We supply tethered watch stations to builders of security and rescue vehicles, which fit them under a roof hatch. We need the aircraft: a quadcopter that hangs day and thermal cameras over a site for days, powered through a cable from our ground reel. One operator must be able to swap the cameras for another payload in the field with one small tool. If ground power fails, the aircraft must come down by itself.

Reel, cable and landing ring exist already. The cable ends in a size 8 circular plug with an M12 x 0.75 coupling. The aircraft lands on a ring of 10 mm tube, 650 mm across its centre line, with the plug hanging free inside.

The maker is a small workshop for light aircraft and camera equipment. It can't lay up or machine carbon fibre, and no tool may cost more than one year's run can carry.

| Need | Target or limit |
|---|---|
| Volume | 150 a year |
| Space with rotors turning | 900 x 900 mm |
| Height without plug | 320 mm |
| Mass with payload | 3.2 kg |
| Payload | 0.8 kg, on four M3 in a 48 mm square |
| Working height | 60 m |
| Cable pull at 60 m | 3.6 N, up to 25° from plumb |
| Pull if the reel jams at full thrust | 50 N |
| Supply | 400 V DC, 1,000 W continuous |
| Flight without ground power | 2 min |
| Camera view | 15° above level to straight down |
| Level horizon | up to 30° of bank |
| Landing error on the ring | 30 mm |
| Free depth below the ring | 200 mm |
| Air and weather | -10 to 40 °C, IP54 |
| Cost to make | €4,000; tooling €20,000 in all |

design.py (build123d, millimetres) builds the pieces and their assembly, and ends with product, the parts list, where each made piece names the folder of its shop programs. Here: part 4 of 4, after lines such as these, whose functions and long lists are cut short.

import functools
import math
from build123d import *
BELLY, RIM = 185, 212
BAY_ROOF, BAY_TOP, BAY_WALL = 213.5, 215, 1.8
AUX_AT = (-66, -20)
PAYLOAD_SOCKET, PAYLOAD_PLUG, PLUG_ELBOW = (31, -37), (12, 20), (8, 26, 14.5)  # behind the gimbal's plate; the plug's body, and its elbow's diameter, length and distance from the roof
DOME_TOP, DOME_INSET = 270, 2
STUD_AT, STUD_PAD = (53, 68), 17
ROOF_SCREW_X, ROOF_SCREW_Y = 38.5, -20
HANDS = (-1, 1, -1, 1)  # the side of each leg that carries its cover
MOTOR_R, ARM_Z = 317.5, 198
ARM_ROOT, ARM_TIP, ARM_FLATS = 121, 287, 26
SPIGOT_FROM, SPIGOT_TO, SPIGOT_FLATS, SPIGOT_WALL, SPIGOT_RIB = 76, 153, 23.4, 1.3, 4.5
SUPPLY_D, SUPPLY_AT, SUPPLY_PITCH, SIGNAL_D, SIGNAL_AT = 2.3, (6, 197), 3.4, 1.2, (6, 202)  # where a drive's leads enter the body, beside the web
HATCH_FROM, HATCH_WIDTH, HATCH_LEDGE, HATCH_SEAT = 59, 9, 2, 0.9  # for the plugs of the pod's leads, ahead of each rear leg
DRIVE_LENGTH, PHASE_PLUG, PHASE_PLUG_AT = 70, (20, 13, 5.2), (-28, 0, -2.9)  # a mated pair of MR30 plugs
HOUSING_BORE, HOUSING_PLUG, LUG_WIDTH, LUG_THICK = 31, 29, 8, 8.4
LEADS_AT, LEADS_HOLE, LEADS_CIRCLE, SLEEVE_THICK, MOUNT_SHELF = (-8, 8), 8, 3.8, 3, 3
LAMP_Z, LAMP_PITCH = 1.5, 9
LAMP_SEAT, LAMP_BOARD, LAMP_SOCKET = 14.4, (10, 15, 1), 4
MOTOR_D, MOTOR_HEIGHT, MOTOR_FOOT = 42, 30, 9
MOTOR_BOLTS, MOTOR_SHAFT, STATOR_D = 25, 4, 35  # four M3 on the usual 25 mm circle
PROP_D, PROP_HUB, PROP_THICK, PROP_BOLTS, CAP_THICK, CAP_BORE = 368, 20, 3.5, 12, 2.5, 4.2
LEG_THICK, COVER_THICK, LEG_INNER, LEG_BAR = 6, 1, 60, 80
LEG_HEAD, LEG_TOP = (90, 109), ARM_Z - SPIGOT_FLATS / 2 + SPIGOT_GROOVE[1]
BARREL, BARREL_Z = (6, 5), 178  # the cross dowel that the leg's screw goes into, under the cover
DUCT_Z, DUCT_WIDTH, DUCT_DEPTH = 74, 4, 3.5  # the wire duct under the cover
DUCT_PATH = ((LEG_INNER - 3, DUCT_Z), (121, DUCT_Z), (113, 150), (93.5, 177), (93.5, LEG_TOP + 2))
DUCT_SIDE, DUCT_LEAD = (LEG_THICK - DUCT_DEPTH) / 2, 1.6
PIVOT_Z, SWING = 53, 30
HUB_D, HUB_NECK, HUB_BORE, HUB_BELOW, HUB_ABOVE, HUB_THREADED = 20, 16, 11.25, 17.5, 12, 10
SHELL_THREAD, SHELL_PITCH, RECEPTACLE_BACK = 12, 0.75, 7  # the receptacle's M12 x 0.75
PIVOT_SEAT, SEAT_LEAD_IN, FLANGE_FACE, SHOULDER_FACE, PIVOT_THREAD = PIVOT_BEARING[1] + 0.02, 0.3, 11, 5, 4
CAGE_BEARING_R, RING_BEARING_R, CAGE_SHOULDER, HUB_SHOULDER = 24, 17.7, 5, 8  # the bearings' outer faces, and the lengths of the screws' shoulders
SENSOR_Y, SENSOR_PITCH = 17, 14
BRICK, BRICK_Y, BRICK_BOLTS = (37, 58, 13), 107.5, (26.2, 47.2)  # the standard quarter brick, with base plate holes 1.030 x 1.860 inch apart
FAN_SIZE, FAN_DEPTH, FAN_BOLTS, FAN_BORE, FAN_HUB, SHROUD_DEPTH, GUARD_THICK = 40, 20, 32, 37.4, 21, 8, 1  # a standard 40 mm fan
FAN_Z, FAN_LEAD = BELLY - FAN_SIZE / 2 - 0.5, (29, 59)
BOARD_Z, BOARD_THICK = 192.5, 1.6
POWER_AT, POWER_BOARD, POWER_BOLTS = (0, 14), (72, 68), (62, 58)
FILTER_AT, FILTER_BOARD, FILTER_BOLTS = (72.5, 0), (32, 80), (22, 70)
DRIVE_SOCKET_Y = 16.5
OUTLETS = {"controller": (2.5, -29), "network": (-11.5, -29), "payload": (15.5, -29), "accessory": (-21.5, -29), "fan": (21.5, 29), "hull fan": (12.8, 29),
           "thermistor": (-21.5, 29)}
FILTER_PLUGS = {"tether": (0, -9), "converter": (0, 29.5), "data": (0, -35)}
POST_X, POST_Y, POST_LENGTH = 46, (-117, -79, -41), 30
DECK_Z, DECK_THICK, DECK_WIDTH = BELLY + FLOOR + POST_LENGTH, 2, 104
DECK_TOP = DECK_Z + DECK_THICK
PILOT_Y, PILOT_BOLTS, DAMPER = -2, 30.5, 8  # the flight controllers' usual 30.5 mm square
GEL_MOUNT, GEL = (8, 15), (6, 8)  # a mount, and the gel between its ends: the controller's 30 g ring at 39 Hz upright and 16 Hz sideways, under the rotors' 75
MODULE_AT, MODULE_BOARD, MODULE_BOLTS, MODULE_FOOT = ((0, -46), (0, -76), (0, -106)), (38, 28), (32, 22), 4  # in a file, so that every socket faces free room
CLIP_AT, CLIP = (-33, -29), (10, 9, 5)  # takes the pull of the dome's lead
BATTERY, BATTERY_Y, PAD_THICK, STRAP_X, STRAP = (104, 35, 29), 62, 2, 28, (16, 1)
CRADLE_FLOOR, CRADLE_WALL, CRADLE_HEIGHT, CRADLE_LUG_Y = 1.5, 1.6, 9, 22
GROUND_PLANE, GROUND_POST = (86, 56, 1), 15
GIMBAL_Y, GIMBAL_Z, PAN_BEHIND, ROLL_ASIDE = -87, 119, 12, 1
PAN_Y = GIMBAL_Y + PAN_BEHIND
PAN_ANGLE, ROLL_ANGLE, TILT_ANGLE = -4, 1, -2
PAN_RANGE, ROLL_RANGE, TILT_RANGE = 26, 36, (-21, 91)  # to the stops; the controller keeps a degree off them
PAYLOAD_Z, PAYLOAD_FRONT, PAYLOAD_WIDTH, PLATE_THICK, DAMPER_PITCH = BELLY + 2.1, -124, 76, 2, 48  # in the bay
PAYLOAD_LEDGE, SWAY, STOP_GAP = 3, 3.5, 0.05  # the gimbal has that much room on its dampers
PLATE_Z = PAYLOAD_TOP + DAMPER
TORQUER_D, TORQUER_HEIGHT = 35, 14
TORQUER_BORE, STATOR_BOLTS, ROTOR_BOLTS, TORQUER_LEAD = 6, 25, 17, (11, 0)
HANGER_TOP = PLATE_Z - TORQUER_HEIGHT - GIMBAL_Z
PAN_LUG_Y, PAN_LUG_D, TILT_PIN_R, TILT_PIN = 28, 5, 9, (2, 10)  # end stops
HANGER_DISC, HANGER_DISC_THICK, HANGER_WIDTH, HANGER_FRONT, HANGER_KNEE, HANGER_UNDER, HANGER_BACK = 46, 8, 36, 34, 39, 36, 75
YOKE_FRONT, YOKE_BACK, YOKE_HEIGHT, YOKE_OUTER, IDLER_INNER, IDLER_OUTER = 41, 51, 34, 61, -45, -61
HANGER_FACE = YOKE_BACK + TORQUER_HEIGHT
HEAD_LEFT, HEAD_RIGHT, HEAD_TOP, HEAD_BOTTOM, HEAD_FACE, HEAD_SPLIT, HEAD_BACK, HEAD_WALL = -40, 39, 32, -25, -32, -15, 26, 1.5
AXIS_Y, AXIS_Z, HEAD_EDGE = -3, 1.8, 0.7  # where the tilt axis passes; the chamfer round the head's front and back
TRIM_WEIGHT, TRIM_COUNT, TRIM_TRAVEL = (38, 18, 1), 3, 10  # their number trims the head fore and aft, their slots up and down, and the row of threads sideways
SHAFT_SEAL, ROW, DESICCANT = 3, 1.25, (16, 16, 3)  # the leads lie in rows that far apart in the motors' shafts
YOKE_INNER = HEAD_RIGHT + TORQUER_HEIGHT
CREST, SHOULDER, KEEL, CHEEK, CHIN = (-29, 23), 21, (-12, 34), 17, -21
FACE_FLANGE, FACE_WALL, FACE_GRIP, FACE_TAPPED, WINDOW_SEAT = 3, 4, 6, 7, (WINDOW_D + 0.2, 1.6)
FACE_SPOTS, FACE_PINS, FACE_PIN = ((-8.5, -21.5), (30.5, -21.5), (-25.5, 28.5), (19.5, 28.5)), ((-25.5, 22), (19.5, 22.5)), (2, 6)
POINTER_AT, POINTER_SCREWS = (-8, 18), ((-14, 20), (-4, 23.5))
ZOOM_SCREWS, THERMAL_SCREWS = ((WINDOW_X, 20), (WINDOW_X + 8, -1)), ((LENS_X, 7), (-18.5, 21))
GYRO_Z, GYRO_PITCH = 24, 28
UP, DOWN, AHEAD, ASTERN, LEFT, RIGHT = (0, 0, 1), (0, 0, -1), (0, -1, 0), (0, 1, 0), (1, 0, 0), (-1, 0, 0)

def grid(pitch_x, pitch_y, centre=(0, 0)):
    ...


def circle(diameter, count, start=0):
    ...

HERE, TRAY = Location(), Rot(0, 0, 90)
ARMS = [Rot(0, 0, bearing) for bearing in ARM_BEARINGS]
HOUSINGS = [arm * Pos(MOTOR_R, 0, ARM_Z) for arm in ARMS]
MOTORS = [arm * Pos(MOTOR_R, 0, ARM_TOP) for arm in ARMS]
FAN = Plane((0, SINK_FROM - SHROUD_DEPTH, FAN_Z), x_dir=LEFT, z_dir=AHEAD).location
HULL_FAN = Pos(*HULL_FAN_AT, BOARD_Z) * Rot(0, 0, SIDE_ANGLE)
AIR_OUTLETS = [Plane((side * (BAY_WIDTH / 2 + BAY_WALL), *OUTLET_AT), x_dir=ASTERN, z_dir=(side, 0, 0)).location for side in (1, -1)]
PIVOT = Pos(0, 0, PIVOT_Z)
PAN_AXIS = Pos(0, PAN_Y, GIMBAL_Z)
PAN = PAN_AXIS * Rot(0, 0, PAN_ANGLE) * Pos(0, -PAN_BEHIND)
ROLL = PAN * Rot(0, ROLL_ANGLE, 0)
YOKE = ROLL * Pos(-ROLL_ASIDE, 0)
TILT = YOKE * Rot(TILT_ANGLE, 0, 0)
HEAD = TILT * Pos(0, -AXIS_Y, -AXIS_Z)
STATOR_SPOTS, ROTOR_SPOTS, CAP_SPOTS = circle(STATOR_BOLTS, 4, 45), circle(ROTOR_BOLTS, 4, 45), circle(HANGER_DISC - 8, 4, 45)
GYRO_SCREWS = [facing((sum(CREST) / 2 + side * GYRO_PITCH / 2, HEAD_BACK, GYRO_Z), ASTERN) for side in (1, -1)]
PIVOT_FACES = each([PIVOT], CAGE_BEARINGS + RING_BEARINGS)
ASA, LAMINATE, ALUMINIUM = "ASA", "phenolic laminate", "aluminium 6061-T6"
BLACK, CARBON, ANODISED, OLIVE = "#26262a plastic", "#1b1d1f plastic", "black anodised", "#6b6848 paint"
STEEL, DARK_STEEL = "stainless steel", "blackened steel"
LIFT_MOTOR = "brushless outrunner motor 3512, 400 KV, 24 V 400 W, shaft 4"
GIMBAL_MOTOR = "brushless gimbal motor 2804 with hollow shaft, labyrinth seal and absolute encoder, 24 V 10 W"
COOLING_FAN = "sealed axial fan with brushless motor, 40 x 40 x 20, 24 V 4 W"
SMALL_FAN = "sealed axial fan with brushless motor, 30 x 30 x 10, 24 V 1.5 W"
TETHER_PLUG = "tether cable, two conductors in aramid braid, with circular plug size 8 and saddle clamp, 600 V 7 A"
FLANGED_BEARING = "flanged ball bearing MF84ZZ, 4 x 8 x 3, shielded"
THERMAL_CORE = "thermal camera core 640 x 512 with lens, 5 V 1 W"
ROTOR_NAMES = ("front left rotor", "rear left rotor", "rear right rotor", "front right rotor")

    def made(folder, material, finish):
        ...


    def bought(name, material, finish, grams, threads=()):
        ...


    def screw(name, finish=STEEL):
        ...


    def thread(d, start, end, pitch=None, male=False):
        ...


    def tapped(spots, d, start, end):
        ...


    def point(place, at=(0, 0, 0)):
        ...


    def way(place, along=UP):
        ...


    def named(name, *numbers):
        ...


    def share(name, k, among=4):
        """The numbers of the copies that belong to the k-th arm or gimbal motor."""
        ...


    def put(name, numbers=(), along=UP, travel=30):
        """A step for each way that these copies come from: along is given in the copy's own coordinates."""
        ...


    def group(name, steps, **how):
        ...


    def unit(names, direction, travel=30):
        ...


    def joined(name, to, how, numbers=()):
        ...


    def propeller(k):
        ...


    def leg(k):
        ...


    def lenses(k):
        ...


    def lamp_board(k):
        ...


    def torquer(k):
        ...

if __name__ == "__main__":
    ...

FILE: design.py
    def arm_steps(k):
        n, outward = k + 1, way(ARMS[k], LEFT)
        def mine(name, **how):
            return put(name, share(name, k), **how)
        lamp = [{"put": names, "path": [way(ARMS[k], (-6, 0, 0)), [0, 0, 30]]} for names in (lenses(k), [lamp_board(k)])]
        housing = group(f"housing {n}", [*mine("Motor housing"), *mine("Housing insert"), *lamp], **{"from": outward, "travel": 40})
        motor = [f"Motor base-{n}", f"Motor stator-{n}", *named("Motor bearing", *share("Motor bearing", k)), f"Motor bell-{n}", f"Motor circlip-{n}"]
        drive = group(f"motor {n}", [{"put": motor}, *mine("Motor mount", along=DOWN), *mine("Motor screw"), *mine("Lead sleeve", along=DOWN)], **{"from": UP, "travel": 30})
        plug = {"put": [f"Phase plug-{n}"], "path": [way(ARMS[k], (25, 0, 0)), [0, 0, 30]]}
        steps = [*mine("Arm"), *housing, *mine("Arm screw"), *mine("Motor drive", along=RIGHT, travel=140), *mine("Drive screw"), plug, *drive, *mine("Mount screw")]
        return [*mine("Arm spigot", along=LEFT, travel=50), *group(f"arm {n}", steps, **{"from": outward, "travel": 40}), *mine("Root screw")]

    def cover_steps(k):
        return [*put("Leg cover", [k + 1], along=(0, 0, -HANDS[k]), travel=10), *put("Cover screw", share("Cover screw", k), travel=10)]

    def leg_steps(k):
        """The rear legs' ducts stay open until the pod's leads are laid."""
        def mine(name, **how):
            return put(name, share(name, k), **how)
        skid = group(f"skid {k + 1}", [*mine("Skid"), *mine("Lug insert")], **{"from": UP, "travel": 40})
        steps = [{"put": [leg(k)]}, *mine("Leg insert"), *mine("Cross dowel"), *(cover_steps(k) if k in (0, 3) else ()), *skid, *mine("Skid sleeve nut"), *mine("Skid screw"),
                 *mine("Wear strip", along=DOWN)]
        return [*group(f"leg {k + 1}", steps, **{"from": DOWN, "travel": 30}), *mine("Leg screw", travel=40), *mine("Side screw")]

    def torquer_step(k, direction):
        return unit([*torquer(k), f"Gimbal motor bell-{k + 1}"], direction)

    def pivot_bearing(k):
        return unit([f"Pivot bearing outer ring-{k + 1}", f"Pivot bearing inner ring-{k + 1}"], way(PIVOT_FACES[k]), 10)

    face_steps = [*put("Head face"), *put("Lens hood"), *put("Lens seal", along=DOWN), *group("window", [*put("Window bezel"), *put("Window")], **{"from": way(TILT, AHEAD), "travel": 20}),
                  *put("Pointer", along=DOWN), *put("Bezel screw"), *put("Pointer screw")]
    # The gimbal's leads come with crimped contacts (1 x 1.3) and micro-coaxial plugs (3 across), which pass the motors' 6 mm shafts one by one; their keyed housings are clicked on
    # afterwards, and come off with a lance. The harness is in two lengths that meet in the hanger: one is threaded down the pan shaft before the cap goes on, the other is laid
    # through roll shaft and yoke before the front cover, and through the tilt shaft while the head is still open
    case_steps = [*put("Head case"), *put("Face pin"), *torquer_step(2, way(TILT, LEFT)),
                  *({"put": [screw], "path": [way(TILT, (-10, 0, 0)), way(TILT, (0, -40, 0))]} for screw in named("Rotor screw", *share("Rotor screw", 2, 3))),
                  *group("trunnion", [*put("Trunnion"), *put("Tilt stop pin")], **{"from": way(TILT, RIGHT), "travel": 20}), *put("Trunnion screw"),
                  *(step for k in range(TRIM_COUNT) for step in put("Trim weight", (k + 1,))), *put("Trim screw")]
    camera_steps = [{"put": named("Shaft seal"), "in_place": "poured"}, *put("Desiccant", travel=50), *put("Gyro board", along=AHEAD, travel=50), *put("Zoom camera", along=AHEAD, travel=50),
                    *unit(["Thermal camera-1", "Thermal lens-1"], way(TILT, AHEAD), 50), *put("Camera screw"),
                    *group("face", face_steps, **{"from": way(TILT, AHEAD), "travel": 30}), *put("Face screw", travel=50), *put("Head cooler")]
    idler_steps = [*put("Idler arm"), *unit(["Tilt bearing outer ring-1", "Tilt bearing inner ring-1"], way(ROLL, LEFT))]
    yoke_steps = [*put("Yoke"), *put("Yoke insert"), *torquer_step(1, way(ROLL, ASTERN)), *put("Rotor screw", share("Rotor screw", 1, 3)), *put("Yoke front cover"),
                  *put("Yoke screw", (3, 4, 5)), *group("case", case_steps, path=[way(ROLL, (-1.3, 0, 0)), way(ROLL, (0, -70, 0))]), *put("Stator screw", share("Stator screw", 2, 3)),
                  *camera_steps, *put("Yoke side cover"), *put("Yoke screw", (1, 2)), *group("idler", idler_steps, **{"from": way(ROLL, RIGHT), "travel": 20}), *put("Idler screw")]
    mount_steps = [*put("Payload plate"), *put("Gimbal damper"), *put("Damper screw", (1, 2, 3, 4)), *put("Gimbal plate"), *put("Damper screw", (5, 6, 7, 8))]
    gimbal_steps = [*put("Gimbal hanger"), *torquer_step(0, UP), *put("Rotor screw", share("Rotor screw", 0, 3)),
                    *group("mount", mount_steps, **{"from": UP, "travel": 20}), *put("Stator screw", share("Stator screw", 0, 3)), *put("Hanger cap", along=DOWN), *put("Hanger screw", range(1, 5)),
                    *group("yoke", yoke_steps, **{"from": way(PAN, AHEAD), "travel": 90}), *put("Stator screw", share("Stator screw", 1, 3)),
                    *put("Gimbal controller", along=ASTERN, travel=50), *put("Hanger cover", along=DOWN), *put("Hanger screw", range(5, 10))]
    ring_steps = [*put("Cardan ring"), *pivot_bearing(2), *pivot_bearing(3), *group("hub", [*put("Tether hub"), *put("Angle magnet")], **{"from": DOWN, "travel": 30}), *put("Hub pivot screw")]
    cardan_steps = [*put("Cardan cage"), *pivot_bearing(0), *pivot_bearing(1), *group("ring", ring_steps, **{"from": DOWN, "travel": 30}), *put("Ring pivot screw"),
                    *put("Angle sensor"), *put("Sensor screw")]
    pod_steps = [*put("Pod"), *put("Pod insert", travel=10), *put("Lid insert"), *put("Vent"), *group("cardan", cardan_steps, path=[[0, 0, 2], [0, 6, 0], [0, 0, 60]]), *put("Cage screw"),
                 *put("Boot", along=DOWN), *put("Retaining ring", along=DOWN), *put("Retaining screw"), *put("Tether receptacle", along=DOWN), {"put": named("Hub potting"), "in_place": "poured"}]
    # The pod's leads, with their plugs on, go into the open notches, ducts and hatches; then these are shut
    closing_steps = [*put("Pod grommet", along=ASTERN, travel=10), *cover_steps(1), *cover_steps(2), *put("Pod screw", (2, 3), travel=15),
                     *({"put": [hatch], "path": [[0, 0, -10], way(ARMS[k], (0, -150 * HANDS[k], 0))]} for k, hatch in enumerate(named("Hatch cover"), 1)),
                     *group("lid", [*put("Pod lid"), *put("Lid gasket", along=DOWN)], path=[[0, 0, 5], [0, -180, 0]]), *put("Lid screw", travel=15)]
    fan_steps = [*put("Fan shroud"), *put("Shroud insert"), *unit(["Fan frame-1", "Fan rotor-1"], AHEAD), *put("Fan guard"), *put("Fan screw")]
    deck_steps = [*put("Deck"), *put("Controller damper"), *put("Controller screw", (1, 2, 3, 4)), *put("Flight controller"), *put("Controller screw", (5, 6, 7, 8)),
                  *put("Lead clip"), *put("Tether modem"), *put("Network switch"), *put("Video encoder"), *put("Module screw"),
                  *group("cradle", [*put("Battery cradle"), *put("Cradle insert"), *put("Battery pad")], **{"from": UP, "travel": 20}), *put("Cradle screw"), *put("Battery"),
                  {"put": named("Battery strap"), "in_place": "tied"}]
    dome_steps = [*put("Dome"), *put("Aerial socket"), *put("Aerial nut"), *put("Roof post", along=DOWN), *put("Roof screw", (1, 2)),
                  *group("receiver", [*put("Ground plane"), *put("Satellite receiver")], **{"from": DOWN, "travel": 60}), *put("Roof screw", (3, 4))]
    order = [*put("Tray"), *put("Rim insert"), *put("Tray insert"), *put("Accessory socket"), *put("Accessory nut"), *put("Payload socket"), *put("Payload nut"),
             *put("Inlet mat"), *({"put": [mat], "path": [way(place), [0, 0, 30]]} for mat, place in zip(named("Outlet mat"), AIR_OUTLETS)),
             *group("strip", [*put("Front strip"), *put("Strip insert")], **{"from": AHEAD, "travel": 20}), *put("Strip screw"),
             *(step for k in range(4) for step in arm_steps(k)),
             *({"put": [grommet], "path": [way(arm, (-0.4, 0, 0)), [0, 0, 40]]} for grommet, arm in zip(named("Arm grommet"), ARMS)),
             *group("cooler", [*put("Heat sink"), *put("Thermal pad"), *put("Converter"), *put("Converter screw")], **{"from": DOWN, "travel": 30}),
             *group("fan", fan_steps, **{"from": DOWN, "travel": 30}), *put("Sink screw"), *put("Fan lead grommet"),
             *unit(["Hull fan frame-1", "Hull fan rotor-1"], UP), *put("Hull fan screw"),
             *put("Power board"), {"put": named("Filter board"), "path": [[0, 0, 2], [-4, 0, 0], [0, 0, 40]]},
             *put("Board screw"), *put("Deck post"), *put("Post screw", range(1, 7)),
             *(step for k in range(4) for step in leg_steps(k)),
             *group("pod", pod_steps, **{"from": DOWN, "travel": 90}), *put("Pod screw", (1, 4), travel=15), *closing_steps,
             *group("deck", deck_steps, **{"from": UP, "travel": 30}), *put("Post screw", range(7, 13)), *put("Deck screw"),
             *put("Dome gasket"), *group("dome", dome_steps, **{"from": UP, "travel": 60}), *put("Dome screw"),
             *group("gimbal", gimbal_steps, path=[[0, -PAYLOAD_LEDGE - 0.2, 0], [0, 0, -16.5], [0, -180, 0]]),
             *put("Payload catch", along=DOWN, travel=10), *put("Catch screw", travel=14),
             *unit([propeller(k) for k in range(4)], UP), *put("Propeller cap"), *put("Propeller screw"), *unit(["Tether plug-1", "Plug sleeve-1", "Tether-1"], DOWN)]

    joins = [*joined("Rim insert", "Tray-1", "press"), *joined("Tray insert", "Tray-1", "press"), *joined("Strip insert", "Front strip-1", "press"),
             *joined("Pod insert", "Pod-1", "press"), *joined("Lid insert", "Pod-1", "press"), *joined("Shroud insert", "Fan shroud-1", "press"), *joined("Yoke insert", "Yoke-1", "press"),
             ["Vent-1", "Pod-1", "glue"], ["Satellite receiver-1", "Ground plane-1", "glue"], ["Battery pad-1", "Battery cradle-1", "glue"], ["Angle magnet-1", "Tether hub-1", "glue"],
             *joined("Battery strap", "Battery-1", "tie"), *joined("Cradle insert", "Battery cradle-1", "press"),
             *joined("Arm spigot", "Tray-1", "glue"), *joined("Arm grommet", "Tray-1", "glue"), *joined("Hatch cover", "Tray-1", "glue"), ["Heat sink-1", "Tray-1", "glue"],
             *joined("Pod grommet", "Pod-1", "glue"), ["Lid gasket-1", "Pod lid-1", "glue"], ["Hub potting-1", "Tether hub-1", "glue"],
             *joined("Pivot bearing outer ring", "Cardan cage-1", "glue", (1, 2)), *joined("Pivot bearing outer ring", "Cardan ring-1", "glue", (3, 4)),
             *joined("Face pin", "Head case-1", "press"), ["Tilt stop pin-1", "Trunnion-1", "press"], ["Head face-1", "Head case-1", "glue"], ["Pointer-1", "Head face-1", "glue"],
             ["Tilt bearing outer ring-1", "Idler arm-1", "glue"], ["Gimbal controller-1", "Gimbal hanger-1", "glue"],
             ["Window-1", "Window bezel-1", "glue"], ["Lens hood-1", "Head face-1", "glue"], ["Head cooler-1", "Head case-1", "glue"],
             ["Thermal lens-1", "Thermal camera-1", "glue"], ["Window bezel-1", "Head face-1", "glue"], ["Trunnion-1", "Head case-1", "glue"], ["Gimbal motor bell-3", "Head case-1", "glue"],
             ["Shaft seal-1", "Gimbal motor bell-3", "glue"], ["Desiccant-1", "Head case-1", "glue"],
             ["Hanger cap-1", "Gimbal hanger-1", "glue"], ["Hanger cover-1", "Gimbal hanger-1", "glue"], ["Yoke side cover-1", "Yoke-1", "glue"], ["Yoke front cover-1", "Yoke-1", "glue"],
             ["Inlet mat-1", "Tray-1", "glue"], *joined("Outlet mat", "Tray-1", "glue"), ["Fan lead grommet-1", "Tray-1", "glue"], ["Lead clip-1", "Deck-1", "glue"]]
    for k in range(4):
        joins += [*joined("Housing insert", f"Motor housing-{k + 1}", "press", share("Housing insert", k)), *joined("Leg insert", leg(k), "press", share("Leg insert", k)),
                  *joined("Lug insert", f"Skid-{k + 1}", "press", share("Lug insert", k)), [f"Wear strip-{k + 1}", f"Skid-{k + 1}", "glue"],
                  [lamp_board(k), f"Motor housing-{k + 1}", "glue"], *([lens, f"Motor housing-{k + 1}", "glue"] for lens in lenses(k)), [f"Lead sleeve-{k + 1}", f"Motor base-{k + 1}", "glue"]]

    def everything(*names):
        return [copy for name in names for copy in named(name)]

    def gimbal_screws(name, k):
        return named(name, *share(name, k, 3))

    bodies = {
        "frame": ["Tray-1"],
        **{name: [f"Motor bell-{k + 1}", f"Motor circlip-{k + 1}", propeller(k), f"Propeller cap-{k + 1}", *named("Propeller screw", *share("Propeller screw", k))] for k, name in enumerate(ROTOR_NAMES)},
        "fan": ["Fan rotor-1"],
        "hull fan": ["Hull fan rotor-1"],
        "hanger": [*everything("Gimbal hanger", "Hanger cap", "Hanger cover", "Hanger screw", "Gimbal controller"), "Gimbal motor bell-1", *gimbal_screws("Rotor screw", 0),
                   *torquer(1), *gimbal_screws("Stator screw", 1)],
        "yoke": [*everything("Yoke", "Yoke insert", "Yoke side cover", "Yoke front cover", "Yoke screw", "Idler arm", "Idler screw", "Tilt bearing outer ring"), "Gimbal motor bell-2",
                 *gimbal_screws("Rotor screw", 1), *torquer(2), *gimbal_screws("Stator screw", 2)],
        "head": [*everything("Head case", "Face pin", "Head face", "Face screw", "Head cooler", "Trunnion", "Trunnion screw", "Tilt stop pin", "Window bezel", "Window", "Bezel screw", "Pointer screw",
                             "Lens hood", "Lens seal", "Zoom camera", "Thermal camera", "Thermal lens", "Pointer", "Gyro board", "Camera screw", "Tilt bearing inner ring",
                             "Shaft seal", "Desiccant", "Trim weight", "Trim screw"),
                 "Gimbal motor bell-3", *gimbal_screws("Rotor screw", 2)],
        "cardan ring": [*everything("Cardan ring", "Ring pivot screw"), *named("Pivot bearing inner ring", 1, 2), *named("Pivot bearing outer ring", 3, 4)],
        "tether hub": [*everything("Tether hub", "Hub potting", "Hub pivot screw", "Angle magnet", "Tether receptacle", "Tether plug", "Plug sleeve", "Tether"), *named("Pivot bearing inner ring", 3, 4)],
    }

    def hinge(name, on, moves, place, axis, **more):
        return {"name": name, "type": "hinge", "on": on, "moves": moves, "at": point(place), "axis": way(place, axis), **more}

    def harness(d, colours, *corners, across=UP, pitch=0):
        """Leads side by side through corners (body, place, point), each bent to a radius of 3.3 diameters; across is the way that they lie apart at the start, and "-" an empty place."""
        spots = [Vector(point(place, at)) for _, place, at in corners]
        runs, leads = [(b - a).normalized() for a, b in zip(spots, spots[1:])], []
        for k, colour in enumerate(colours := colours.split()):
            aside = Vector(way(corners[0][1], across)) * (k - (len(colours) - 1) / 2) * (pitch or d + 0.1)
            marks = [(corners[0][0], spots[0] + aside, runs[0])]
            for (body, *_), spot, before, after in zip(corners[1:], spots[1:], runs, runs[1:]):
                reach, mitre = 3.3 * d * math.tan(math.radians(before.get_angle(after)) / 2), aside.dot(after) / (1 + before.dot(after))
                corner, aside = spot + aside - before * mitre, aside - (before + after) * mitre
                marks += [(body, corner - before * reach, before), (body, corner + after * reach, after)] if reach > 0.01 else [(body, corner, after)]
            marks.append((corners[-1][0], spots[-1] + aside, runs[-1]))
            if colour != "-":
                leads.append({"d": d, "finish": colour + " rubber", "through": [[body, [round(v, 3) for v in spot], [round(v, 4) for v in run]] for body, spot, run in marks]})
        return leads

    def on(body, place, *points):
        return [(body, place, at) for at in points]

    def fixed(*points, place=HERE):
        return on("frame", place, *points)

    def plugged(leads, socket, pitch=2.5, end=0):
        """The leads fan out to the contacts of a board's socket, which lie in a row along x."""
        for k, lead in enumerate(sorted(leads, key=lambda lead: lead["through"][end][1][0])):
            lead["through"][end][1] = point(HERE, (socket[0] + (k - (len(leads) - 1) / 2) * pitch, socket[1], plug_z))
        return leads

    def from_outlet(name, d, colours, top, *points):
        """The colours stand in the order of the socket's contacts."""
        return plugged(harness(d, colours, *fixed((*outlet[name], plug_z), (*outlet[name], top), *points), across=LEFT), outlet[name])

    def up_the_leg(k, start, top):
        """From the pod through the leg's duct, the spigot's groove and the hatch."""
        high, low, hatch = LEG_TOP - DUCT_LEAD / 2, BELLY + HATCH_SEAT + DUCT_LEAD / 2, (HATCH_FROM + SPIGOT_FROM) / 2
        duct = ((start, DUCT_Z), (115, DUCT_Z), (120, 81.5), *DUCT_PATH[2:-1], (DUCT_PATH[-1][0], high))
        return fixed(*[(r, HANDS[k] * DUCT_SIDE, z) for r, z in (*duct, (86, high), (79, low), (hatch, low), (hatch, top))], place=ARMS[k])

    def arm_cables(k):
        arm, housing, side, lane = ARMS[k], HOUSINGS[k], -HANDS[k], DECK_WIDTH / 2 + 1.5
        i, j = (math.copysign(1, v) for v in way(arm, LEFT)[:2])
        tip, plug_x, plug_z = ARM_TIP - HOUSING_PLUG, PHASE_PLUG_AT[0], PHASE_PLUG_AT[2]
        socket_y, pilot_y = POWER_AT[1] + j * DRIVE_SOCKET_Y, PILOT_Y + j * 5

        def inward(t, z, start):
            return fixed((tip - DRIVE_LENGTH, side * 3, start), (175, side * 3, start), (SPIGOT_TO + 5, side * t, z), (lane * math.sqrt(2) - t, side * t, z), place=arm)

        phases = [lead for (x, y), aside in zip(circle(LEADS_CIRCLE, 3, 90), (3, -3, 0))
                  for lead in harness(SUPPLY_D, "black", *fixed((LEADS_AT[0] + x, LEADS_AT[1] + y, ARM_FLATS / 2 + 7), (LEADS_AT[0] + x, LEADS_AT[1] + y, plug_z),
                                                                (plug_x + PHASE_PLUG[0] / 2, aside, plug_z), place=housing))]
        return [*phases, *harness(SUPPLY_D, "black black black", *fixed((plug_x - PHASE_PLUG[0] / 2, 0, plug_z), (tip - MOTOR_R, 0, plug_z), place=housing), across=ASTERN, pitch=3),
                *harness(SUPPLY_D, "red black", *inward(*SUPPLY_AT, 194), *fixed((i * lane, socket_y, SUPPLY_AT[1]), (i * (POWER_BOARD[0] / 2 - 6), socket_y, SUPPLY_AT[1])), pitch=SUPPLY_PITCH),
                *harness(SIGNAL_D, "white", *inward(*SIGNAL_AT, 198.5), *fixed((i * lane, pilot_y, SIGNAL_AT[1]), (i * lane, pilot_y, pilot_z), (i * 20, pilot_y, pilot_z))),
                *harness(1.1, "yellow black", *fixed((tip - MOTOR_R, 0, 1.2), (-12, 0, 1.2), (0, 0, LAMP_Z + LAMP_SOCKET), (LAMP_SEAT - LAMP_BOARD[2] - 1, 0, LAMP_Z + LAMP_SOCKET), place=housing),
                         across=ASTERN)]

    # The gimbal's leads lie three by three in its hollow shafts; v is a row's place, off the axis
    def row(d, colours, *corners, across=LEFT):
        return harness(d, colours, *corners, across=across, pitch=ROW)

    def through_pan(v):
        return [*fixed((0, PAN_Y + v, PLATE_Z - 3)), *on("hanger", PAN, (0, PAN_BEHIND + v, wire_z + v), (0, HANGER_FRONT + 4, wire_z + v))]

    def from_socket(v):
        """The loop lets the payload come out before it is unplugged."""
        x, y, z = PAYLOAD_SOCKET[0] - PLUG_ELBOW[1], PAYLOAD_SOCKET[1], BAY_ROOF - PLUG_ELBOW[2] + v
        loop = ((-8, y - PAN_Y), (-16, y - PAN_Y), (-16, -32), (16, -32), (16, -16), (0, -16), (0, v))
        return [*fixed((x, y, z), (x - 3, y, z), *((x, PAN_Y + y, PLATE_Z + 6.5 + v) for x, y in loop)), *through_pan(v)]

    def to_pan_motor(v, x):
        return [*on("hanger", PAN, (x, 44, controller_top), (x, 44, wire_z + v)), *reversed(through_pan(v)),
                *fixed((0, PAN_Y + v, PLATE_Z + 6 + v), (TORQUER_LEAD[0] + v, PAN_Y, PLATE_Z + 6 + v), (TORQUER_LEAD[0] + v, PAN_Y, PLATE_Z))]

    def from_controller(v, x=0):
        return on("hanger", PAN, (x, HANGER_FACE, controller_top - 2.5 - v), (x, shaft_y - v, controller_top - 2.5 - v))

    def to_roll_motor(v):
        return [*from_controller(v, 6), *on("hanger", PAN, (6, shaft_y - v, 16), (TORQUER_LEAD[0], shaft_y - v, v), (TORQUER_LEAD[0], HANGER_FACE, v))]

    def through_roll(v):
        return [*on("hanger", PAN, (0, shaft_y - v, v)), *on("yoke", YOKE, (ROLL_ASIDE, YOKE_FRONT + 4.3, v), (42.5, YOKE_FRONT + 4.3, v), (57.8, 30, v + 3))]

    def to_tilt_motor(v):
        return [*from_controller(v), *through_roll(v), *on("yoke", YOKE, (57.8, 19, v + 3), (57.8, TORQUER_LEAD[0], v), (YOKE_INNER, TORQUER_LEAD[0], v))]

    def into_head(v):
        return [*through_roll(v), *on("yoke", YOKE, (57.8, 17, v + 3), (57.8, 0, v)),
                *on("head", HEAD, (31.5 + v, AXIS_Y, AXIS_Z + v), (31.5 + v, AXIS_Y, 14), (27, 1, 18.3 + v), (14, 6, 18.5 + v), (0, 6, GYRO_Z + v), (0, 14.5, GYRO_Z + v))]

    ORANGE = "#f07818 #f07818"
    shaft_y, clip_z, (modem_y, switch_y, encoder_y), port_x = HANGER_FACE + 6.3, DECK_TOP + 3, (y for _, y in MODULE_AT), MODULE_BOARD[0] / 2
    pilot_z, module_z, plug_z = DECK_TOP + GEL_MOUNT[1] + 4.5, DECK_TOP + MODULE_FOOT + 4, BOARD_Z + BOARD_THICK + 6
    outlet = {name: (POWER_AT[0] + x, POWER_AT[1] + y) for name, (x, y) in OUTLETS.items()}
    filter_plug = {name: (FILTER_AT[0] + x, FILTER_AT[1] + y) for name, (x, y) in FILTER_PLUGS.items()}
    power_rear, wire_z, controller_top = POWER_AT[1] + POWER_BOARD[1] / 2, HANGER_TOP - 4.75, HANGER_UNDER + 9.6
    battery_z = DECK_TOP + CRADLE_FLOOR + PAD_THICK + BATTERY[2] / 2
    # Rails. 400 V, 3.8 A peak: tether, receptacle, the duct of the rear left leg, filter board (fuses, varistor, chokes, bleeder), converter.
    # The base makes up the tether's drop. The 400 V float, and the base watches their insulation, as nothing aloft can be earthed.
    # 24 V, 62 A peak: converter to power board, through an ideal diode, so that nothing flows back into converter or tether. The battery (18.5 V, 80 A fuse) joins through
    # its switch, which is latched shut from the battery's own side, and a second ideal diode, whose body diode conducts the moment the bus sags.
    # It is charged to 21 V with 0.25 A, between 3 and 44 C; a landing takes 0.7 of its 1.8 Ah, at 29 A. The bus is clamped at 29 to 42 V, and the drives freewheel.
    # Each motor drive takes 14 A peak by a pair through its arm, and feeds its motor by three phase leads with a plug in the housing and its lamp board by a 5 V pair.
    # Fan 0.2 A, hull fan 0.06 A, payload 1.5 A and accessory socket 2 A have fused outlets of their own.
    # 5 V, 1.5 A twice, each from a fused regulator of its own: flight controller with satellite receiver and angle sensor, 0.7 A; network switch with modem and encoder, 1 A.
    # The flight controller's lead also brings it the converter's and the battery's voltage: it lands when the converter drops out.
    # 12 V and 5 V for cameras and pointer come from the interface module in the head.
    # Data: filter board, modem, switch, then flight controller and encoder; the flight controller sends each drive its signal.
    # Each gimbal motor has three phase leads and a four-core encoder cable (grey) from the gimbal controller. A power pair and a four-core cable (blue) for gyro and
    # camera control run from the payload socket by way of the controller to the head, and two coaxial leads (white) take the cameras' video to the encoder. No axis has a brake.
    # The stop button on the ground base cuts the drives: the modem pulls the stop line, which opens the battery's switch without the flight controller, and the 400 V
    # contactor opens. Only a live bus closes that switch again. The flight controller pulls the same line after a landing on the battery.
    cables = [
        *plugged(harness(DUCT_LEAD, ORANGE, *on("tether hub", PIVOT, (0, 0, RECEPTACLE_BACK - HUB_BELOW), (0, 0, HUB_ABOVE)), *fixed((0, 0, DUCT_Z), (0, -14, DUCT_Z), (26, -14, DUCT_Z)),
                         *up_the_leg(1, 38, 213), *fixed((*filter_plug["tether"], 213), (*filter_plug["tether"], plug_z)), across=LEFT), filter_plug["tether"], 9, -1),
        *plugged(harness(DUCT_LEAD, ORANGE, *fixed((*filter_plug["converter"], plug_z), (*filter_plug["converter"], 211), (34, 40, 211), (22, 96, 208),
                                                   (26, BRICK_Y + 12, 201.5), (14, BRICK_Y + 12, 201.5)), across=LEFT), filter_plug["converter"], 9),
        *harness(1.8, "blue", *fixed((*filter_plug["data"], plug_z), (*filter_plug["data"], module_z), (62, modem_y, module_z), (port_x, modem_y, module_z))),
        *harness(5, "black red", *fixed((0, BRICK_Y - 22, 201), (0, 76, 201), (0, 62, 198), (0, power_rear - 8, 198)), across=LEFT, pitch=7.2),
        *harness(4.2, "black red", *fixed((8 - POWER_BOARD[0] / 2, POWER_AT[1], 198), (-72, POWER_AT[1], 198), (-72, POWER_AT[1], battery_z), (-72, BATTERY_Y - 12, battery_z),
                                          (-BATTERY[0] / 2, BATTERY_Y - 12, battery_z)), across=ASTERN, pitch=7.2),
        *from_outlet("thermistor", 1.1, "black grey", 214, (-62, 24, 214), (-62, 24, battery_z), (-62, BATTERY_Y - 5, battery_z), (-BATTERY[0] / 2, BATTERY_Y - 5, battery_z)),
        *(lead for k in range(4) for lead in arm_cables(k)),
        *from_outlet("controller", 1.1, "white green yellow black red", 213, (32, -10, 213), (32, -10, pilot_z), (20, -10, pilot_z)),
        *from_outlet("network", 1.2, "white black red", 210, (outlet["network"][0], -4, 210), (35, -4, 210), (35, -14, clip_z + 1), (42, -24, clip_z + 1), (40, switch_y + 18, clip_z + 1),
                     (40, switch_y - 3, module_z), (port_x, switch_y - 3, module_z)),
        *from_outlet("payload", 1.6, "black red", 207, (32, -18, 207), (32, -18, 234), (PAYLOAD_SOCKET[0], PAYLOAD_SOCKET[1] + 2, 234), (PAYLOAD_SOCKET[0], PAYLOAD_SOCKET[1] + 2, BAY_ROOF + 7)),
        *from_outlet("accessory", 1.6, "black red", 207, (*AUX_AT, 207), (*AUX_AT, BELLY + 9)),

        *from_outlet("fan", 1.1, "red black", 206, (*FAN_LEAD, 206), (*FAN_LEAD, FAN_Z), (FAN_SIZE / 2 - 0.2, FAN_LEAD[1], FAN_Z)),
        *from_outlet("hull fan", 1.1, "red black", 206, (14, 72, 206), (22, 78, 198), (32, 83, 198)),
        *harness(DUCT_LEAD, "grey black", *fixed((-3, SENSOR_Y, DUCT_Z)), *up_the_leg(2, 22.8, 209),  # two-core cables, for the angle sensor's supply and its data
                 *fixed((-57, 10, 209), (-57, 10, pilot_z), (-34, PILOT_Y + 9, pilot_z), (-20, PILOT_Y + 9, pilot_z)), across=ASTERN),
        # The satellite receiver's lead has a loop of 180 beyond its clip, so that the dome lifts by 140 before it is unplugged
        *harness(1.3, "grey black", *fixed((-4, PILOT_Y - 20, pilot_z), (-4, CLIP_AT[1], pilot_z), (-20, CLIP_AT[1], clip_z), (-46, CLIP_AT[1], clip_z), (-47, -45, 242), (-40, -94, 244),
                                           (0, -94, 250), (0, -56, 257), (0, ROOF_SCREW_Y - 20, 257)), across=LEFT),
        *(lead for x, y in (STUD_AT, (-STUD_AT[0], STUD_AT[1]))
          for lead in harness(1.6, "black", *fixed((x, y, DOME_TOP - 8), (x, y, 256), (x / 5, 20, 257), (x / 5, ROOF_SCREW_Y + 20, 257)))),
        *harness(1.4, "red black white blue", *fixed((-port_x, modem_y, module_z), (-40, modem_y, module_z), (-40, switch_y + 3, module_z), (-port_x, switch_y + 3, module_z)), across=ASTERN),
        *harness(1.4, "blue", *fixed((6, PILOT_Y - 20, pilot_z), (6, -40, pilot_z), (33, -56, pilot_z - 4), (33, switch_y + 4, module_z), (port_x, switch_y + 4, module_z))),
        *harness(1.4, "red black blue", *fixed((-port_x, switch_y - 4, module_z), (-38, switch_y - 4, module_z), (-38, encoder_y, module_z), (-port_x, encoder_y, module_z)), across=ASTERN),
        *harness(1.1, "white white blue", *fixed((PAYLOAD_SOCKET[0], PAYLOAD_SOCKET[1] - 2, BAY_ROOF + 7), (PAYLOAD_SOCKET[0], PAYLOAD_SOCKET[1] - 2, 241), (37, -84, 241),
                                                 (37, encoder_y, module_z), (port_x, encoder_y, module_z)), across=LEFT),
        *row(1.1, "red black blue", *from_socket(-ROW), *on("hanger", PAN, (0, 43, wire_z - ROW), (0, 43, controller_top)), across=ASTERN),
        *row(0.9, "white white -", *from_socket(0), *on("hanger", PAN, (0, shaft_y + ROW, wire_z)), *into_head(-ROW), across=ASTERN),
        *row(0.8, "black black black", *to_pan_motor(ROW, -5)), *row(1.2, "- - grey", *to_pan_motor(0, 4)),
        *row(0.8, "black black black", *to_roll_motor(0.7)), *row(1.2, "grey", *to_roll_motor(-0.7)),
        *row(0.8, "black black black", *to_tilt_motor(ROW)), *row(1.2, "- - grey", *to_tilt_motor(-ROW)),
        *row(1.1, "red black blue", *from_controller(0), *into_head(0)),
        *harness(0.9, "red black white blue", *on("head", HEAD, (2, 14.5, GYRO_Z + 2), (2, 0, GYRO_Z + 2), (2, 0, 15.5)), across=LEFT),
        *harness(0.9, "red black white blue", *on("head", HEAD, (-8.5, 14.5, GYRO_Z), (-8.5, 6, GYRO_Z), (-17, 4, 18), (-17, 4, 10.5))),
        *harness(0.9, "red black", *on("head", HEAD, (-5, 14.5, GYRO_Z + 1), (-5, 0, GYRO_Z + 1), (POINTER_AT[0], -10, POINTER_AT[1]), (POINTER_AT[0], HEAD_FACE + 10.5, POINTER_AT[1])),
                 across=LEFT),
    ]

    def both_ends(height):
        return [thread(3, (0, 0, 0), (0, 0, 3.5)), thread(3, (0, 0, height), (0, 0, height - 3.5))]

    wafer_screw = bought("wafer head socket screw M3 x 6, head 9", "stainless steel", STEEL, 0.9, [thread(3, (0, 0, 0), (0, 0, -6), male=True)])
    spin = {name: 1 - 2 * (k % 2) for k, name in enumerate(ROTOR_NAMES)}
    ranges = {"pan": [-PAN_RANGE - PAN_ANGLE, PAN_RANGE - PAN_ANGLE], "roll": [-ROLL_RANGE - ROLL_ANGLE, ROLL_RANGE - ROLL_ANGLE], "tilt": [end - TILT_ANGLE for end in TILT_RANGE],
              "tether pitch": [-SWING, SWING], "tether roll": [-SWING, SWING]}

    def shoulder_screw(shoulder, grams):
        return bought(f"low head precision shoulder screw 4 g6 x {shoulder}, M3", "stainless steel", STEEL, grams, [thread(3, (0, 0, -shoulder), (0, 0, -shoulder - PIVOT_THREAD), male=True)])

    def dowel(d, length, grams):
        return bought(f"hardened stainless dowel pin {d} m6 x {length}, ISO 8734", "stainless steel 420", STEEL, grams)

    def flying(second, **moves):
        return {"move": {**{name: hand * 900 * second for name, hand in spin.items()}, "fan": 720 * second, "hull fan": 720 * second, **moves}, "seconds": 1.2, "steady": True}

    product = {
        "name": "Tethered camera quadcopter",
        "yearly": 150,
        "pieces": {
            "Tray": made("tray", ASA, BLACK),
            "Rim insert": {"bought": "INSERT M2.5x4"},
            "Tray insert": {"bought": "INSERT M3x4"},
            "Hatch cover": made("hatch_cover", LAMINATE, CARBON),
            "Front strip": made("front_strip", ASA, BLACK),
            "Strip insert": {"bought": "INSERT M3x4"},
            "Strip screw": bought("countersunk screw with cross recess M3 x 8, ISO 7046", "stainless steel", STEEL, 0.45, [thread(3, (0, 0, -2), (0, 0, -8), male=True)]),
            "Accessory socket": bought("sealed accessory socket M12 with cap, 60 V 4 A", "aluminium", ANODISED, 12, [thread(12, (0, 0, 0), (0, 0, -9), 1, True)]),
            "Accessory nut": bought("panel nut M12 x 1", "brass", "nickel", 2, [thread(12, (0, 0, 0), (0, 0, 3), 1)]),
            "Dome": made("dome", ASA, "#bda98b plastic"),
            "Dome gasket": made("dome_gasket", "foam", "dark grey rubber"),
            "Dome screw": screw("ISO7380 M2.5x6"),
            "Aerial socket": bought("sealed coaxial bulkhead socket M6 x 0.75 with cap", "brass", "nickel", 5, [thread(6, (0, 0, 0), (0, 0, -8), 0.75, True)]),
            "Aerial nut": bought("panel nut M6 x 0.75", "brass", "nickel", 0.5, [thread(6, (0, 0, 0), (0, 0, 2), 0.75)]),
            "Roof post": bought("hexagon standoff M3 x 15, aluminium", "aluminium", ANODISED, 0.8, [thread(3, (0, 0, 0), (0, 0, GROUND_POST))]),
            "Roof screw": bought("sealing button head screw M3 x 6, with a seal under its head", "stainless steel", STEEL, 0.5, [thread(3, (0, 0, 0), (0, 0, -6), male=True)]),
            "Ground plane": made("ground_plane", "aluminium 5052-H32", "aluminium"),
            "Satellite receiver": bought("satellite receiver module with patch aerial and compass, 5 V 0.5 W", "FR4 and ceramic", "grey plastic", 22),
            "Arm": made("arm", "aluminium 6063-T6", ANODISED),
            "Arm spigot": made("arm_spigot", "aluminium 6063-T6", ANODISED),
            "Arm grommet": made("arm_grommet", "rubber EPDM", "black rubber"),
            "Root screw": bought("wafer head socket screw M3 x 10, head 9", "stainless steel", STEEL, 1.1, [thread(3, (0, 0, 0), (0, 0, -10), male=True)]),
            "Arm screw": wafer_screw,
            "Motor drive": bought("potted waterproof brushless speed controller 14 to 52 V 25 A, freewheeling, with leads and 5 V lamp output", "FR4 on aluminium", "dark blue plastic", 24,
                                  [thread(3, (0, 0, 0), (0, 0, 6))]),
            "Drive screw": screw("ISO7380 M3x6"),
            "Phase plug": bought("keyed three-pole plug and socket MR30, 30 A", "PA6", "yellow plastic", 2.5),
            "Motor housing": made("motor_housing", ASA, BLACK),
            "Housing insert": {"bought": "INSERT M3x4"},
            "Side screw": screw("ISO4762 M3x12"),
            "Red lamp board": made("red_lamp_board", "FR4", "green plastic"),
            "Green lamp board": made("green_lamp_board", "FR4", "green plastic"),
            "White lamp lens": bought("domed indicator lens 4.4 with flange, translucent white", "PC", "#fff6d0 plastic", 0.1),
            "Red lamp lens": bought("domed indicator lens 4.4 with flange, translucent red", "PC", "#ff2030 plastic", 0.1),
            "Green lamp lens": bought("domed indicator lens 4.4 with flange, translucent green", "PC", "#20e040 plastic", 0.1),
            "Motor mount": made("motor_mount", ALUMINIUM, ANODISED),
            "Motor screw": screw("ISO10642 M3x8"),
            "Mount screw": screw("ISO4762 M3x10", DARK_STEEL),
            "Lead sleeve": made("lead_sleeve", "rubber EPDM", "black rubber"),
            "Motor base": bought(LIFT_MOTOR, "aluminium", ANODISED, 12, tapped(circle(MOTOR_BOLTS, 4), 3, 0, 5.5)),
            "Motor stator": bought(LIFT_MOTOR, "copper on silicon steel", "copper", 60),
            "Motor bearing": bought(LIFT_MOTOR, "bearing steel", STEEL, 1.7),
            "Motor bell": bought(LIFT_MOTOR, "aluminium, steel and magnets", "#2c3134 paint", 42, tapped(circle(PROP_BOLTS, 2), 3, MOTOR_HEIGHT, MOTOR_HEIGHT - 4.5)),
            "Motor circlip": bought(LIFT_MOTOR, "spring steel", DARK_STEEL, 0.1),
            "Anticlockwise propeller": bought("carbon propeller 14.5 x 5, anticlockwise", "carbon fibre", CARBON, 21),
            "Clockwise propeller": bought("carbon propeller 14.5 x 5, clockwise", "carbon fibre", CARBON, 21),
            "Propeller cap": made("propeller_cap", ALUMINIUM, ANODISED),
            "Propeller screw": screw("ISO7380 M3x10"),
            "Leg": made("leg", "PA6-GF30", BLACK),
            "Mirrored leg": made("mirrored_leg", "PA6-GF30", BLACK),
            "Leg insert": {"bought": "INSERT M2x3"},
            "Leg cover": made("leg_cover", LAMINATE, CARBON),
            "Cover screw": screw("ISO7045 M2x6"),
            "Leg screw": screw("ISO7380 M3x35"),
            "Cross dowel": bought("slotted cross dowel M3, 6 x 5", "stainless steel", STEEL, 0.8, [thread(3, (0, BARREL[0] / 2, -LEG_THICK / 2), (0, -BARREL[0] / 2, -LEG_THICK / 2))]),
            "Skid": made("skid", ASA, BLACK),
            "Lug insert": {"bought": "INSERT M3x4"},
            "Skid screw": screw("ISO10642 M2.5x8"),
            "Skid sleeve nut": bought("countersunk sleeve nut M2.5 x 9.5", "stainless steel", STEEL, 0.5, [thread(2.5, (0, 0, -9.5), (0, 0, -1.5))]),
            "Wear strip": made("wear_strip", "PA6", "#d8d2bc plastic"),
            "Pod": made("pod", ASA, BLACK),
            "Pod insert": {"bought": "INSERT M4x6"},
            "Pod screw": screw("ISO4762 M4x12"),
            "Pod grommet": made("pod_grommet", "rubber EPDM", "black rubber"),
            "Lid gasket": made("lid_gasket", "foam", "dark grey rubber"),
            "Pod lid": made("pod_lid", LAMINATE, CARBON),
            "Lid insert": {"bought": "INSERT M3x4"},
            "Lid screw": screw("ISO7380 M3x8"),
            "Vent": bought("membrane vent plug for a 6 mm hole", "PA6", BLACK, 0.6),
            "Cage screw": screw("ISO10642 M4x10"),
            "Retaining ring": made("retaining_ring", ALUMINIUM, "aluminium"),
            "Retaining screw": screw("ISO10642 M2x10"),
            "Boot": made("boot", "silicone", "black rubber"),
            "Cardan cage": made("cardan_cage", ALUMINIUM, ANODISED),
            "Cardan ring": made("cardan_ring", ALUMINIUM, ANODISED),
            "Tether hub": made("tether_hub", ALUMINIUM, ANODISED),
            "Pivot bearing outer ring": bought(FLANGED_BEARING, "stainless steel", STEEL, 0.4),
            "Pivot bearing inner ring": bought(FLANGED_BEARING, "stainless steel", STEEL, 0.15),
            "Ring pivot screw": shoulder_screw(CAGE_SHOULDER, 1.1),
            "Hub pivot screw": shoulder_screw(HUB_SHOULDER, 1.4),
            "Hub potting": bought("silicone potting compound, 2 ml", "silicone", "grey rubber", 2.4),
            "Angle magnet": bought("ring magnet 18 x 12 x 2", "neodymium", "nickel", 2),
            "Angle sensor": bought("potted three-axis Hall sensor module 5 V", "FR4", "green plastic", 1),
            "Sensor screw": screw("ISO7045 M2x4"),
            "Tether receptacle": bought("sealed circular receptacle size 8, 2 poles, 600 V 7 A", "aluminium", OLIVE, 6, [thread(12, (0, 0, 0), (0, 0, 6), 0.75, True), thread(12, (0, 0, -3), (0, 0, -9), 0.75, True)]),
            "Tether plug": bought(TETHER_PLUG, "aluminium", OLIVE, 17, [thread(12, (0, 0, 5), (0, 0, 0), 0.75)]),
            "Plug sleeve": bought(TETHER_PLUG, "polyolefin", BLACK, 0.2),
            "Tether": bought(TETHER_PLUG, "copper in aramid braid", "#f07818 plastic", 1.5),
            "Heat sink": made("heat_sink", "aluminium 6063-T6", ANODISED),
            "Sink screw": screw("ISO7380 M3x6"),
            "Thermal pad": bought("phase-change thermal pad for a quarter brick, 37 x 58 x 0.2, 3 W/(m K)", "filled wax on aluminium foil", "grey plastic", 0.8),
            "Converter": bought("isolated quarter-brick bus converter module 400 V to 24 V, 1500 W, 97% efficient", "potted, aluminium base", "dark grey plastic", 85),
            "Converter screw": screw("ISO4762 M3x8"),
            "Fan lead grommet": {**bought("slit rubber grommet for a 10 mm hole, 10 x 2.5, 1 mm panel", "rubber", "black rubber", 0.5), "flexible": True},
            "Fan shroud": made("fan_shroud", ASA, BLACK),
            "Shroud insert": {"bought": "INSERT M3x4"},
            "Fan frame": bought(COOLING_FAN, "pbt, glass-filled", BLACK, 16),
            "Fan rotor": bought(COOLING_FAN, "pbt, glass-filled", BLACK, 12),
            "Fan guard": made("fan_guard", "aluminium 5052-H32", ANODISED),
            "Fan screw": screw("ISO7380 M3x25"),
            "Inlet mat": made("inlet_mat", "foam", "dark grey rubber"),
            "Outlet mat": made("outlet_mat", "foam", "dark grey rubber"),
            "Hull fan frame": bought(SMALL_FAN, "pbt, glass-filled", BLACK, 4.5),
            "Hull fan rotor": bought(SMALL_FAN, "pbt, glass-filled", BLACK, 3.5),
            "Hull fan screw": screw("ISO7380 M3x16"),
            "Power board": made("power_board", "FR4", "green plastic"),
            "Filter board": made("filter_board", "FR4", "green plastic"),
            "Board screw": screw("ISO7380 M3x6"),
            "Deck post": bought("hexagon standoff M3 x 30, aluminium", "aluminium", ANODISED, 1.6, [thread(3, (0, 0, 0), (0, 0, POST_LENGTH))]),
            "Post screw": screw("ISO7380 M3x8"),
            "Deck": made("deck", LAMINATE, CARBON),
            "Deck screw": wafer_screw,
            "Controller damper": bought("silicone gel mount 8 x 15, 0.45 N/mm along and 0.07 across, two tapped ends M3", "silicone", "blue rubber", 1.1, both_ends(GEL_MOUNT[1])),
            "Controller screw": screw("ISO7380 M3x5"),
            "Flight controller": bought("flight controller module with inertial sensors and barometer, 5 V 3 W", "FR4", "#d06a1e plastic", 28),
            "Lead clip": bought("self-adhesive cable clip 10 x 9 x 5", "PA6", BLACK, 0.4),
            "Tether modem": bought("power line modem module with isolating transformer and stop output, 5 V 2 W", "FR4", "green plastic", 14, tapped(grid(*MODULE_BOLTS), 2.5, 0, MODULE_FOOT + 1.6)),
            "Network switch": bought("network switch module, 4 ports, 5 V 1 W", "FR4", "green plastic", 10, tapped(grid(*MODULE_BOLTS), 2.5, 0, MODULE_FOOT + 1.6)),
            "Video encoder": bought("video encoder module 5 V 2 W", "FR4", "green plastic", 14, tapped(grid(*MODULE_BOLTS), 2.5, 0, MODULE_FOOT + 1.6)),
            "Module screw": screw("ISO7380 M2.5x6"),
            "Battery cradle": made("battery_cradle", ASA, BLACK),
            "Cradle insert": {"bought": "INSERT M3x4"},
            "Cradle screw": screw("ISO7380 M3x6"),
            "Battery pad": made("battery_pad", "foam", "dark grey rubber"),
            "Battery": bought("lithium polymer battery 18.5 V 1.8 Ah 45 C with balancer, 80 A fuse, thermistor and protection circuit", "lithium polymer", "blue plastic", 240),
            "Battery strap": bought("hook and loop strap 16 x 200", "fabric", BLACK, 3),
            "Payload socket": bought("push-pull payload socket M10 with its elbow plug, 6 poles and 2 coaxial contacts, 60 V 3 A", "brass", "nickel", 21, [thread(10, (0, 0, 0), (0, 0, -7), 0.75, True)]),
            "Payload nut": bought("panel nut M10 x 0.75", "brass", "nickel", 1, [thread(10, (0, 0, 0), (0, 0, 2), 0.75)]),
            "Payload plate": made("payload_plate", LAMINATE, CARBON),
            "Payload catch": made("payload_catch", ASA, BLACK),
            "Catch screw": screw("ISO7380 M3x12", DARK_STEEL),
            "Gimbal damper": bought("silicone damper 8 x 8, two tapped ends M3", "silicone", "grey rubber", 1, both_ends(DAMPER)),
            "Damper screw": screw("ISO7380 M3x5"),
            "Gimbal plate": made("gimbal_plate", LAMINATE, CARBON),
            "Gimbal motor base": bought(GIMBAL_MOTOR, "aluminium", ANODISED, 10, tapped(STATOR_SPOTS, 2.5, 0, 4)),
            "Gimbal motor stator": bought(GIMBAL_MOTOR, "copper on silicon steel", "copper", 14),
            "Gimbal motor bearing": bought(GIMBAL_MOTOR, "bearing steel", STEEL, 0.7),
            "Gimbal motor encoder": bought(GIMBAL_MOTOR, "FR4", "green plastic", 0.6),
            "Gimbal motor bell": bought(GIMBAL_MOTOR, "aluminium, steel and magnets", ANODISED, 19, tapped(ROTOR_SPOTS, 2.5, TORQUER_HEIGHT, TORQUER_HEIGHT - 4)),
            "Stator screw": screw("ISO7380 M2.5x6"),
            "Rotor screw": screw("ISO7380 M2.5x6"),
            "Gimbal hanger": made("gimbal_hanger", ASA, BLACK),
            "Hanger cap": made("hanger_cap", LAMINATE, CARBON),
            "Hanger cover": made("hanger_cover", LAMINATE, CARBON),
            "Hanger screw": screw("TAPPING 2.2x6.5"),
            "Gimbal controller": bought("varnished three-axis gimbal controller module 12 to 50 V 1.5 A", "FR4", "green plastic", 8),
            "Yoke": made("yoke", ASA, BLACK),
            "Yoke insert": {"bought": "INSERT M3x4"},
            "Yoke side cover": made("yoke_side_cover", LAMINATE, CARBON),
            "Yoke front cover": made("yoke_front_cover", LAMINATE, CARBON),
            "Yoke screw": screw("TAPPING 2.2x6.5", DARK_STEEL),
            "Idler arm": made("idler_arm", ASA, BLACK),
            "Idler screw": screw("ISO4762 M3x10"),
            "Tilt bearing outer ring": {"bought": "BEARING 686"},
            "Tilt bearing inner ring": {"bought": "BEARING 686"},
            "Head case": made("head_case", ALUMINIUM, ANODISED),
            "Head face": made("head_face", ALUMINIUM, ANODISED),
            "Face screw": screw("ISO4762 M2x12", DARK_STEEL),
            "Face pin": dowel(*FACE_PIN, 0.15),
            "Head cooler": bought("stick-on heat sink 30 x 26 x 4", "aluminium", ANODISED, 4),
            "Trunnion": made("trunnion", ALUMINIUM, ANODISED),
            "Trunnion screw": screw("ISO7045 M2x4"),
            "Tilt stop pin": dowel(*TILT_PIN, 0.25),
            "Window bezel": made("window_bezel", ALUMINIUM, ANODISED),
            "Window": bought("coated glass window 30 x 1.5", "glass", "clear", 2.7),
            "Bezel screw": screw("ISO4762 M1.6x10"),
            "Pointer screw": screw("ISO4762 M1.6x8"),
            "Lens hood": made("lens_hood", ALUMINIUM, ANODISED),
            "Lens seal": {"bought": "ORING 18x1.5"},
            "Zoom camera": bought("zoom block camera 1080p, 10x, 12 V 3 W", "mixed", "dark grey plastic", 77, tapped(ZOOM_SCREWS, 2, HEAD_BOTTOM + HEAD_WALL, HEAD_BOTTOM + HEAD_WALL + 4.5)),
            "Thermal camera": bought(THERMAL_CORE, "mixed", ANODISED, 32, tapped(THERMAL_SCREWS, 2, CHIN + HEAD_WALL, CHIN + HEAD_WALL + 4.5)),
            "Thermal lens": bought(THERMAL_CORE, "germanium", "#8f96d8 paint", 0.6),
            "Pointer": bought("laser pointer module 5 V 5 mW", "brass", "dark grey paint", 3, tapped(POINTER_SCREWS, 1.6, -FACE_WALL, -FACE_WALL - 4)),
            "Gyro board": bought("gyro and camera interface module 12 to 50 V, with 12 V and 5 V outputs", "FR4", "green plastic", 4,
                                 [thread(2, (seat := place * Pos(0, 0, -HEAD_WALL)).position, (seat * Pos(0, 0, -5.6)).position) for place in GYRO_SCREWS]),
            "Camera screw": screw("ISO7045 M2x5"),
            "Shaft seal": bought("silicone potting compound, 0.1 ml", "silicone", "grey rubber", 0.1),
            "Desiccant": bought("self-adhesive desiccant pad 16 x 16 x 3", "molecular sieve", "white plastic", 0.8),
            "Trim weight": made("trim_weight", "stainless steel 304", STEEL),
            "Trim screw": screw("ISO4762 M2x6"),
        },
        "bodies": bodies,
        "joins": joins,
        "joints": [*(hinge(name, "frame", name, motor, UP) for name, motor in zip(ROTOR_NAMES, MOTORS)), hinge("fan", "frame", "fan", FAN, UP),
                   hinge("hull fan", "frame", "hull fan", HULL_FAN, UP),
                   hinge("pan", "frame", "hanger", PAN_AXIS, UP, range=ranges["pan"]),
                   hinge("roll", "hanger", "yoke", ROLL, ASTERN, range=ranges["roll"]),
                   hinge("tilt", "yoke", "head", TILT, LEFT, range=ranges["tilt"]),
                   hinge("tether pitch", "frame", "cardan ring", PIVOT, LEFT, range=ranges["tether pitch"], holds_by="load"),
                   hinge("tether roll", "cardan ring", "tether hub", PIVOT, ASTERN, range=ranges["tether roll"], holds_by="load")],
        "stops": [{"joint": joint, "at": at, "between": pair} for joint, pair in (("pan", ["Gimbal hanger-1", "Payload plate-1"]), ("roll", ["Yoke-1", "Gimbal hanger-1"]),
                                                                                  ("tilt", ["Tilt stop pin-1", "Idler arm-1"]), ("tether pitch", ["Cardan ring-1", "Cardan cage-1"]),
                                                                                  ("tether roll", ["Tether hub-1", "Cardan ring-1"])) for at in ranges[joint]],
        "bends": [["Boot-1", other] for other in (*everything("Tether hub", "Hub potting", "Hub pivot screw", "Cardan ring", "Tether receptacle", "Tether plug"),
                                                   *named("Pivot bearing outer ring", 3, 4))],
        # A rotor lifts its 10 N in the hover at 4500 rpm and 0.2 N m, and 21 N at 6500 rpm and 0.4 N m.
        "drives": [*({"joint": name, "by": [f"Motor stator-{k + 1}", f"Motor bell-{k + 1}"], "rated": 0.25, "peak": 0.4, "speed": 39000} for k, name in enumerate(ROTOR_NAMES)),
                   {"joint": "fan", "by": ["Fan frame-1", "Fan rotor-1"], "rated": 0.002, "peak": 0.003, "speed": 72000},
                   {"joint": "hull fan", "by": ["Hull fan frame-1", "Hull fan rotor-1"], "rated": 0.0005, "peak": 0.0008, "speed": 72000},
                   *({"joint": name, "by": [f"Gimbal motor stator-{k + 1}", f"Gimbal motor bell-{k + 1}"], "rated": 0.06, "peak": 0.1, "speed": 200} for k, name in enumerate(("pan", "roll", "tilt")))],
        "tools": [{"on": "Payload plate-1", "at": point(HERE, (0, PAN_Y, PAYLOAD_Z)), "payload_kg": 0.8}],
        "balances": True,
        "cables": cables,
        "order": order,
        "show": [flying(1, pan=25, tilt=30), flying(2, pan=-20, tilt=85, **{"tether pitch": 10}), flying(3, pan=0, roll=18, tilt=20, **{"tether pitch": -10, "tether roll": 6}),
                 flying(4, pan=10, roll=-25, tilt=-10, **{"tether pitch": 0, "tether roll": -10}), flying(5, pan=0, roll=0, tilt=0, **{"tether roll": 0})],
        "spec": {"grams": 3200, "volts": 400, "watts": 1000, "ip": 54,
                 "loads": [{"on": "Motor base-1", "newtons": 20, "way": UP}, {"on": "Tether receptacle-1", "newtons": 50, "way": DOWN}]},
    }
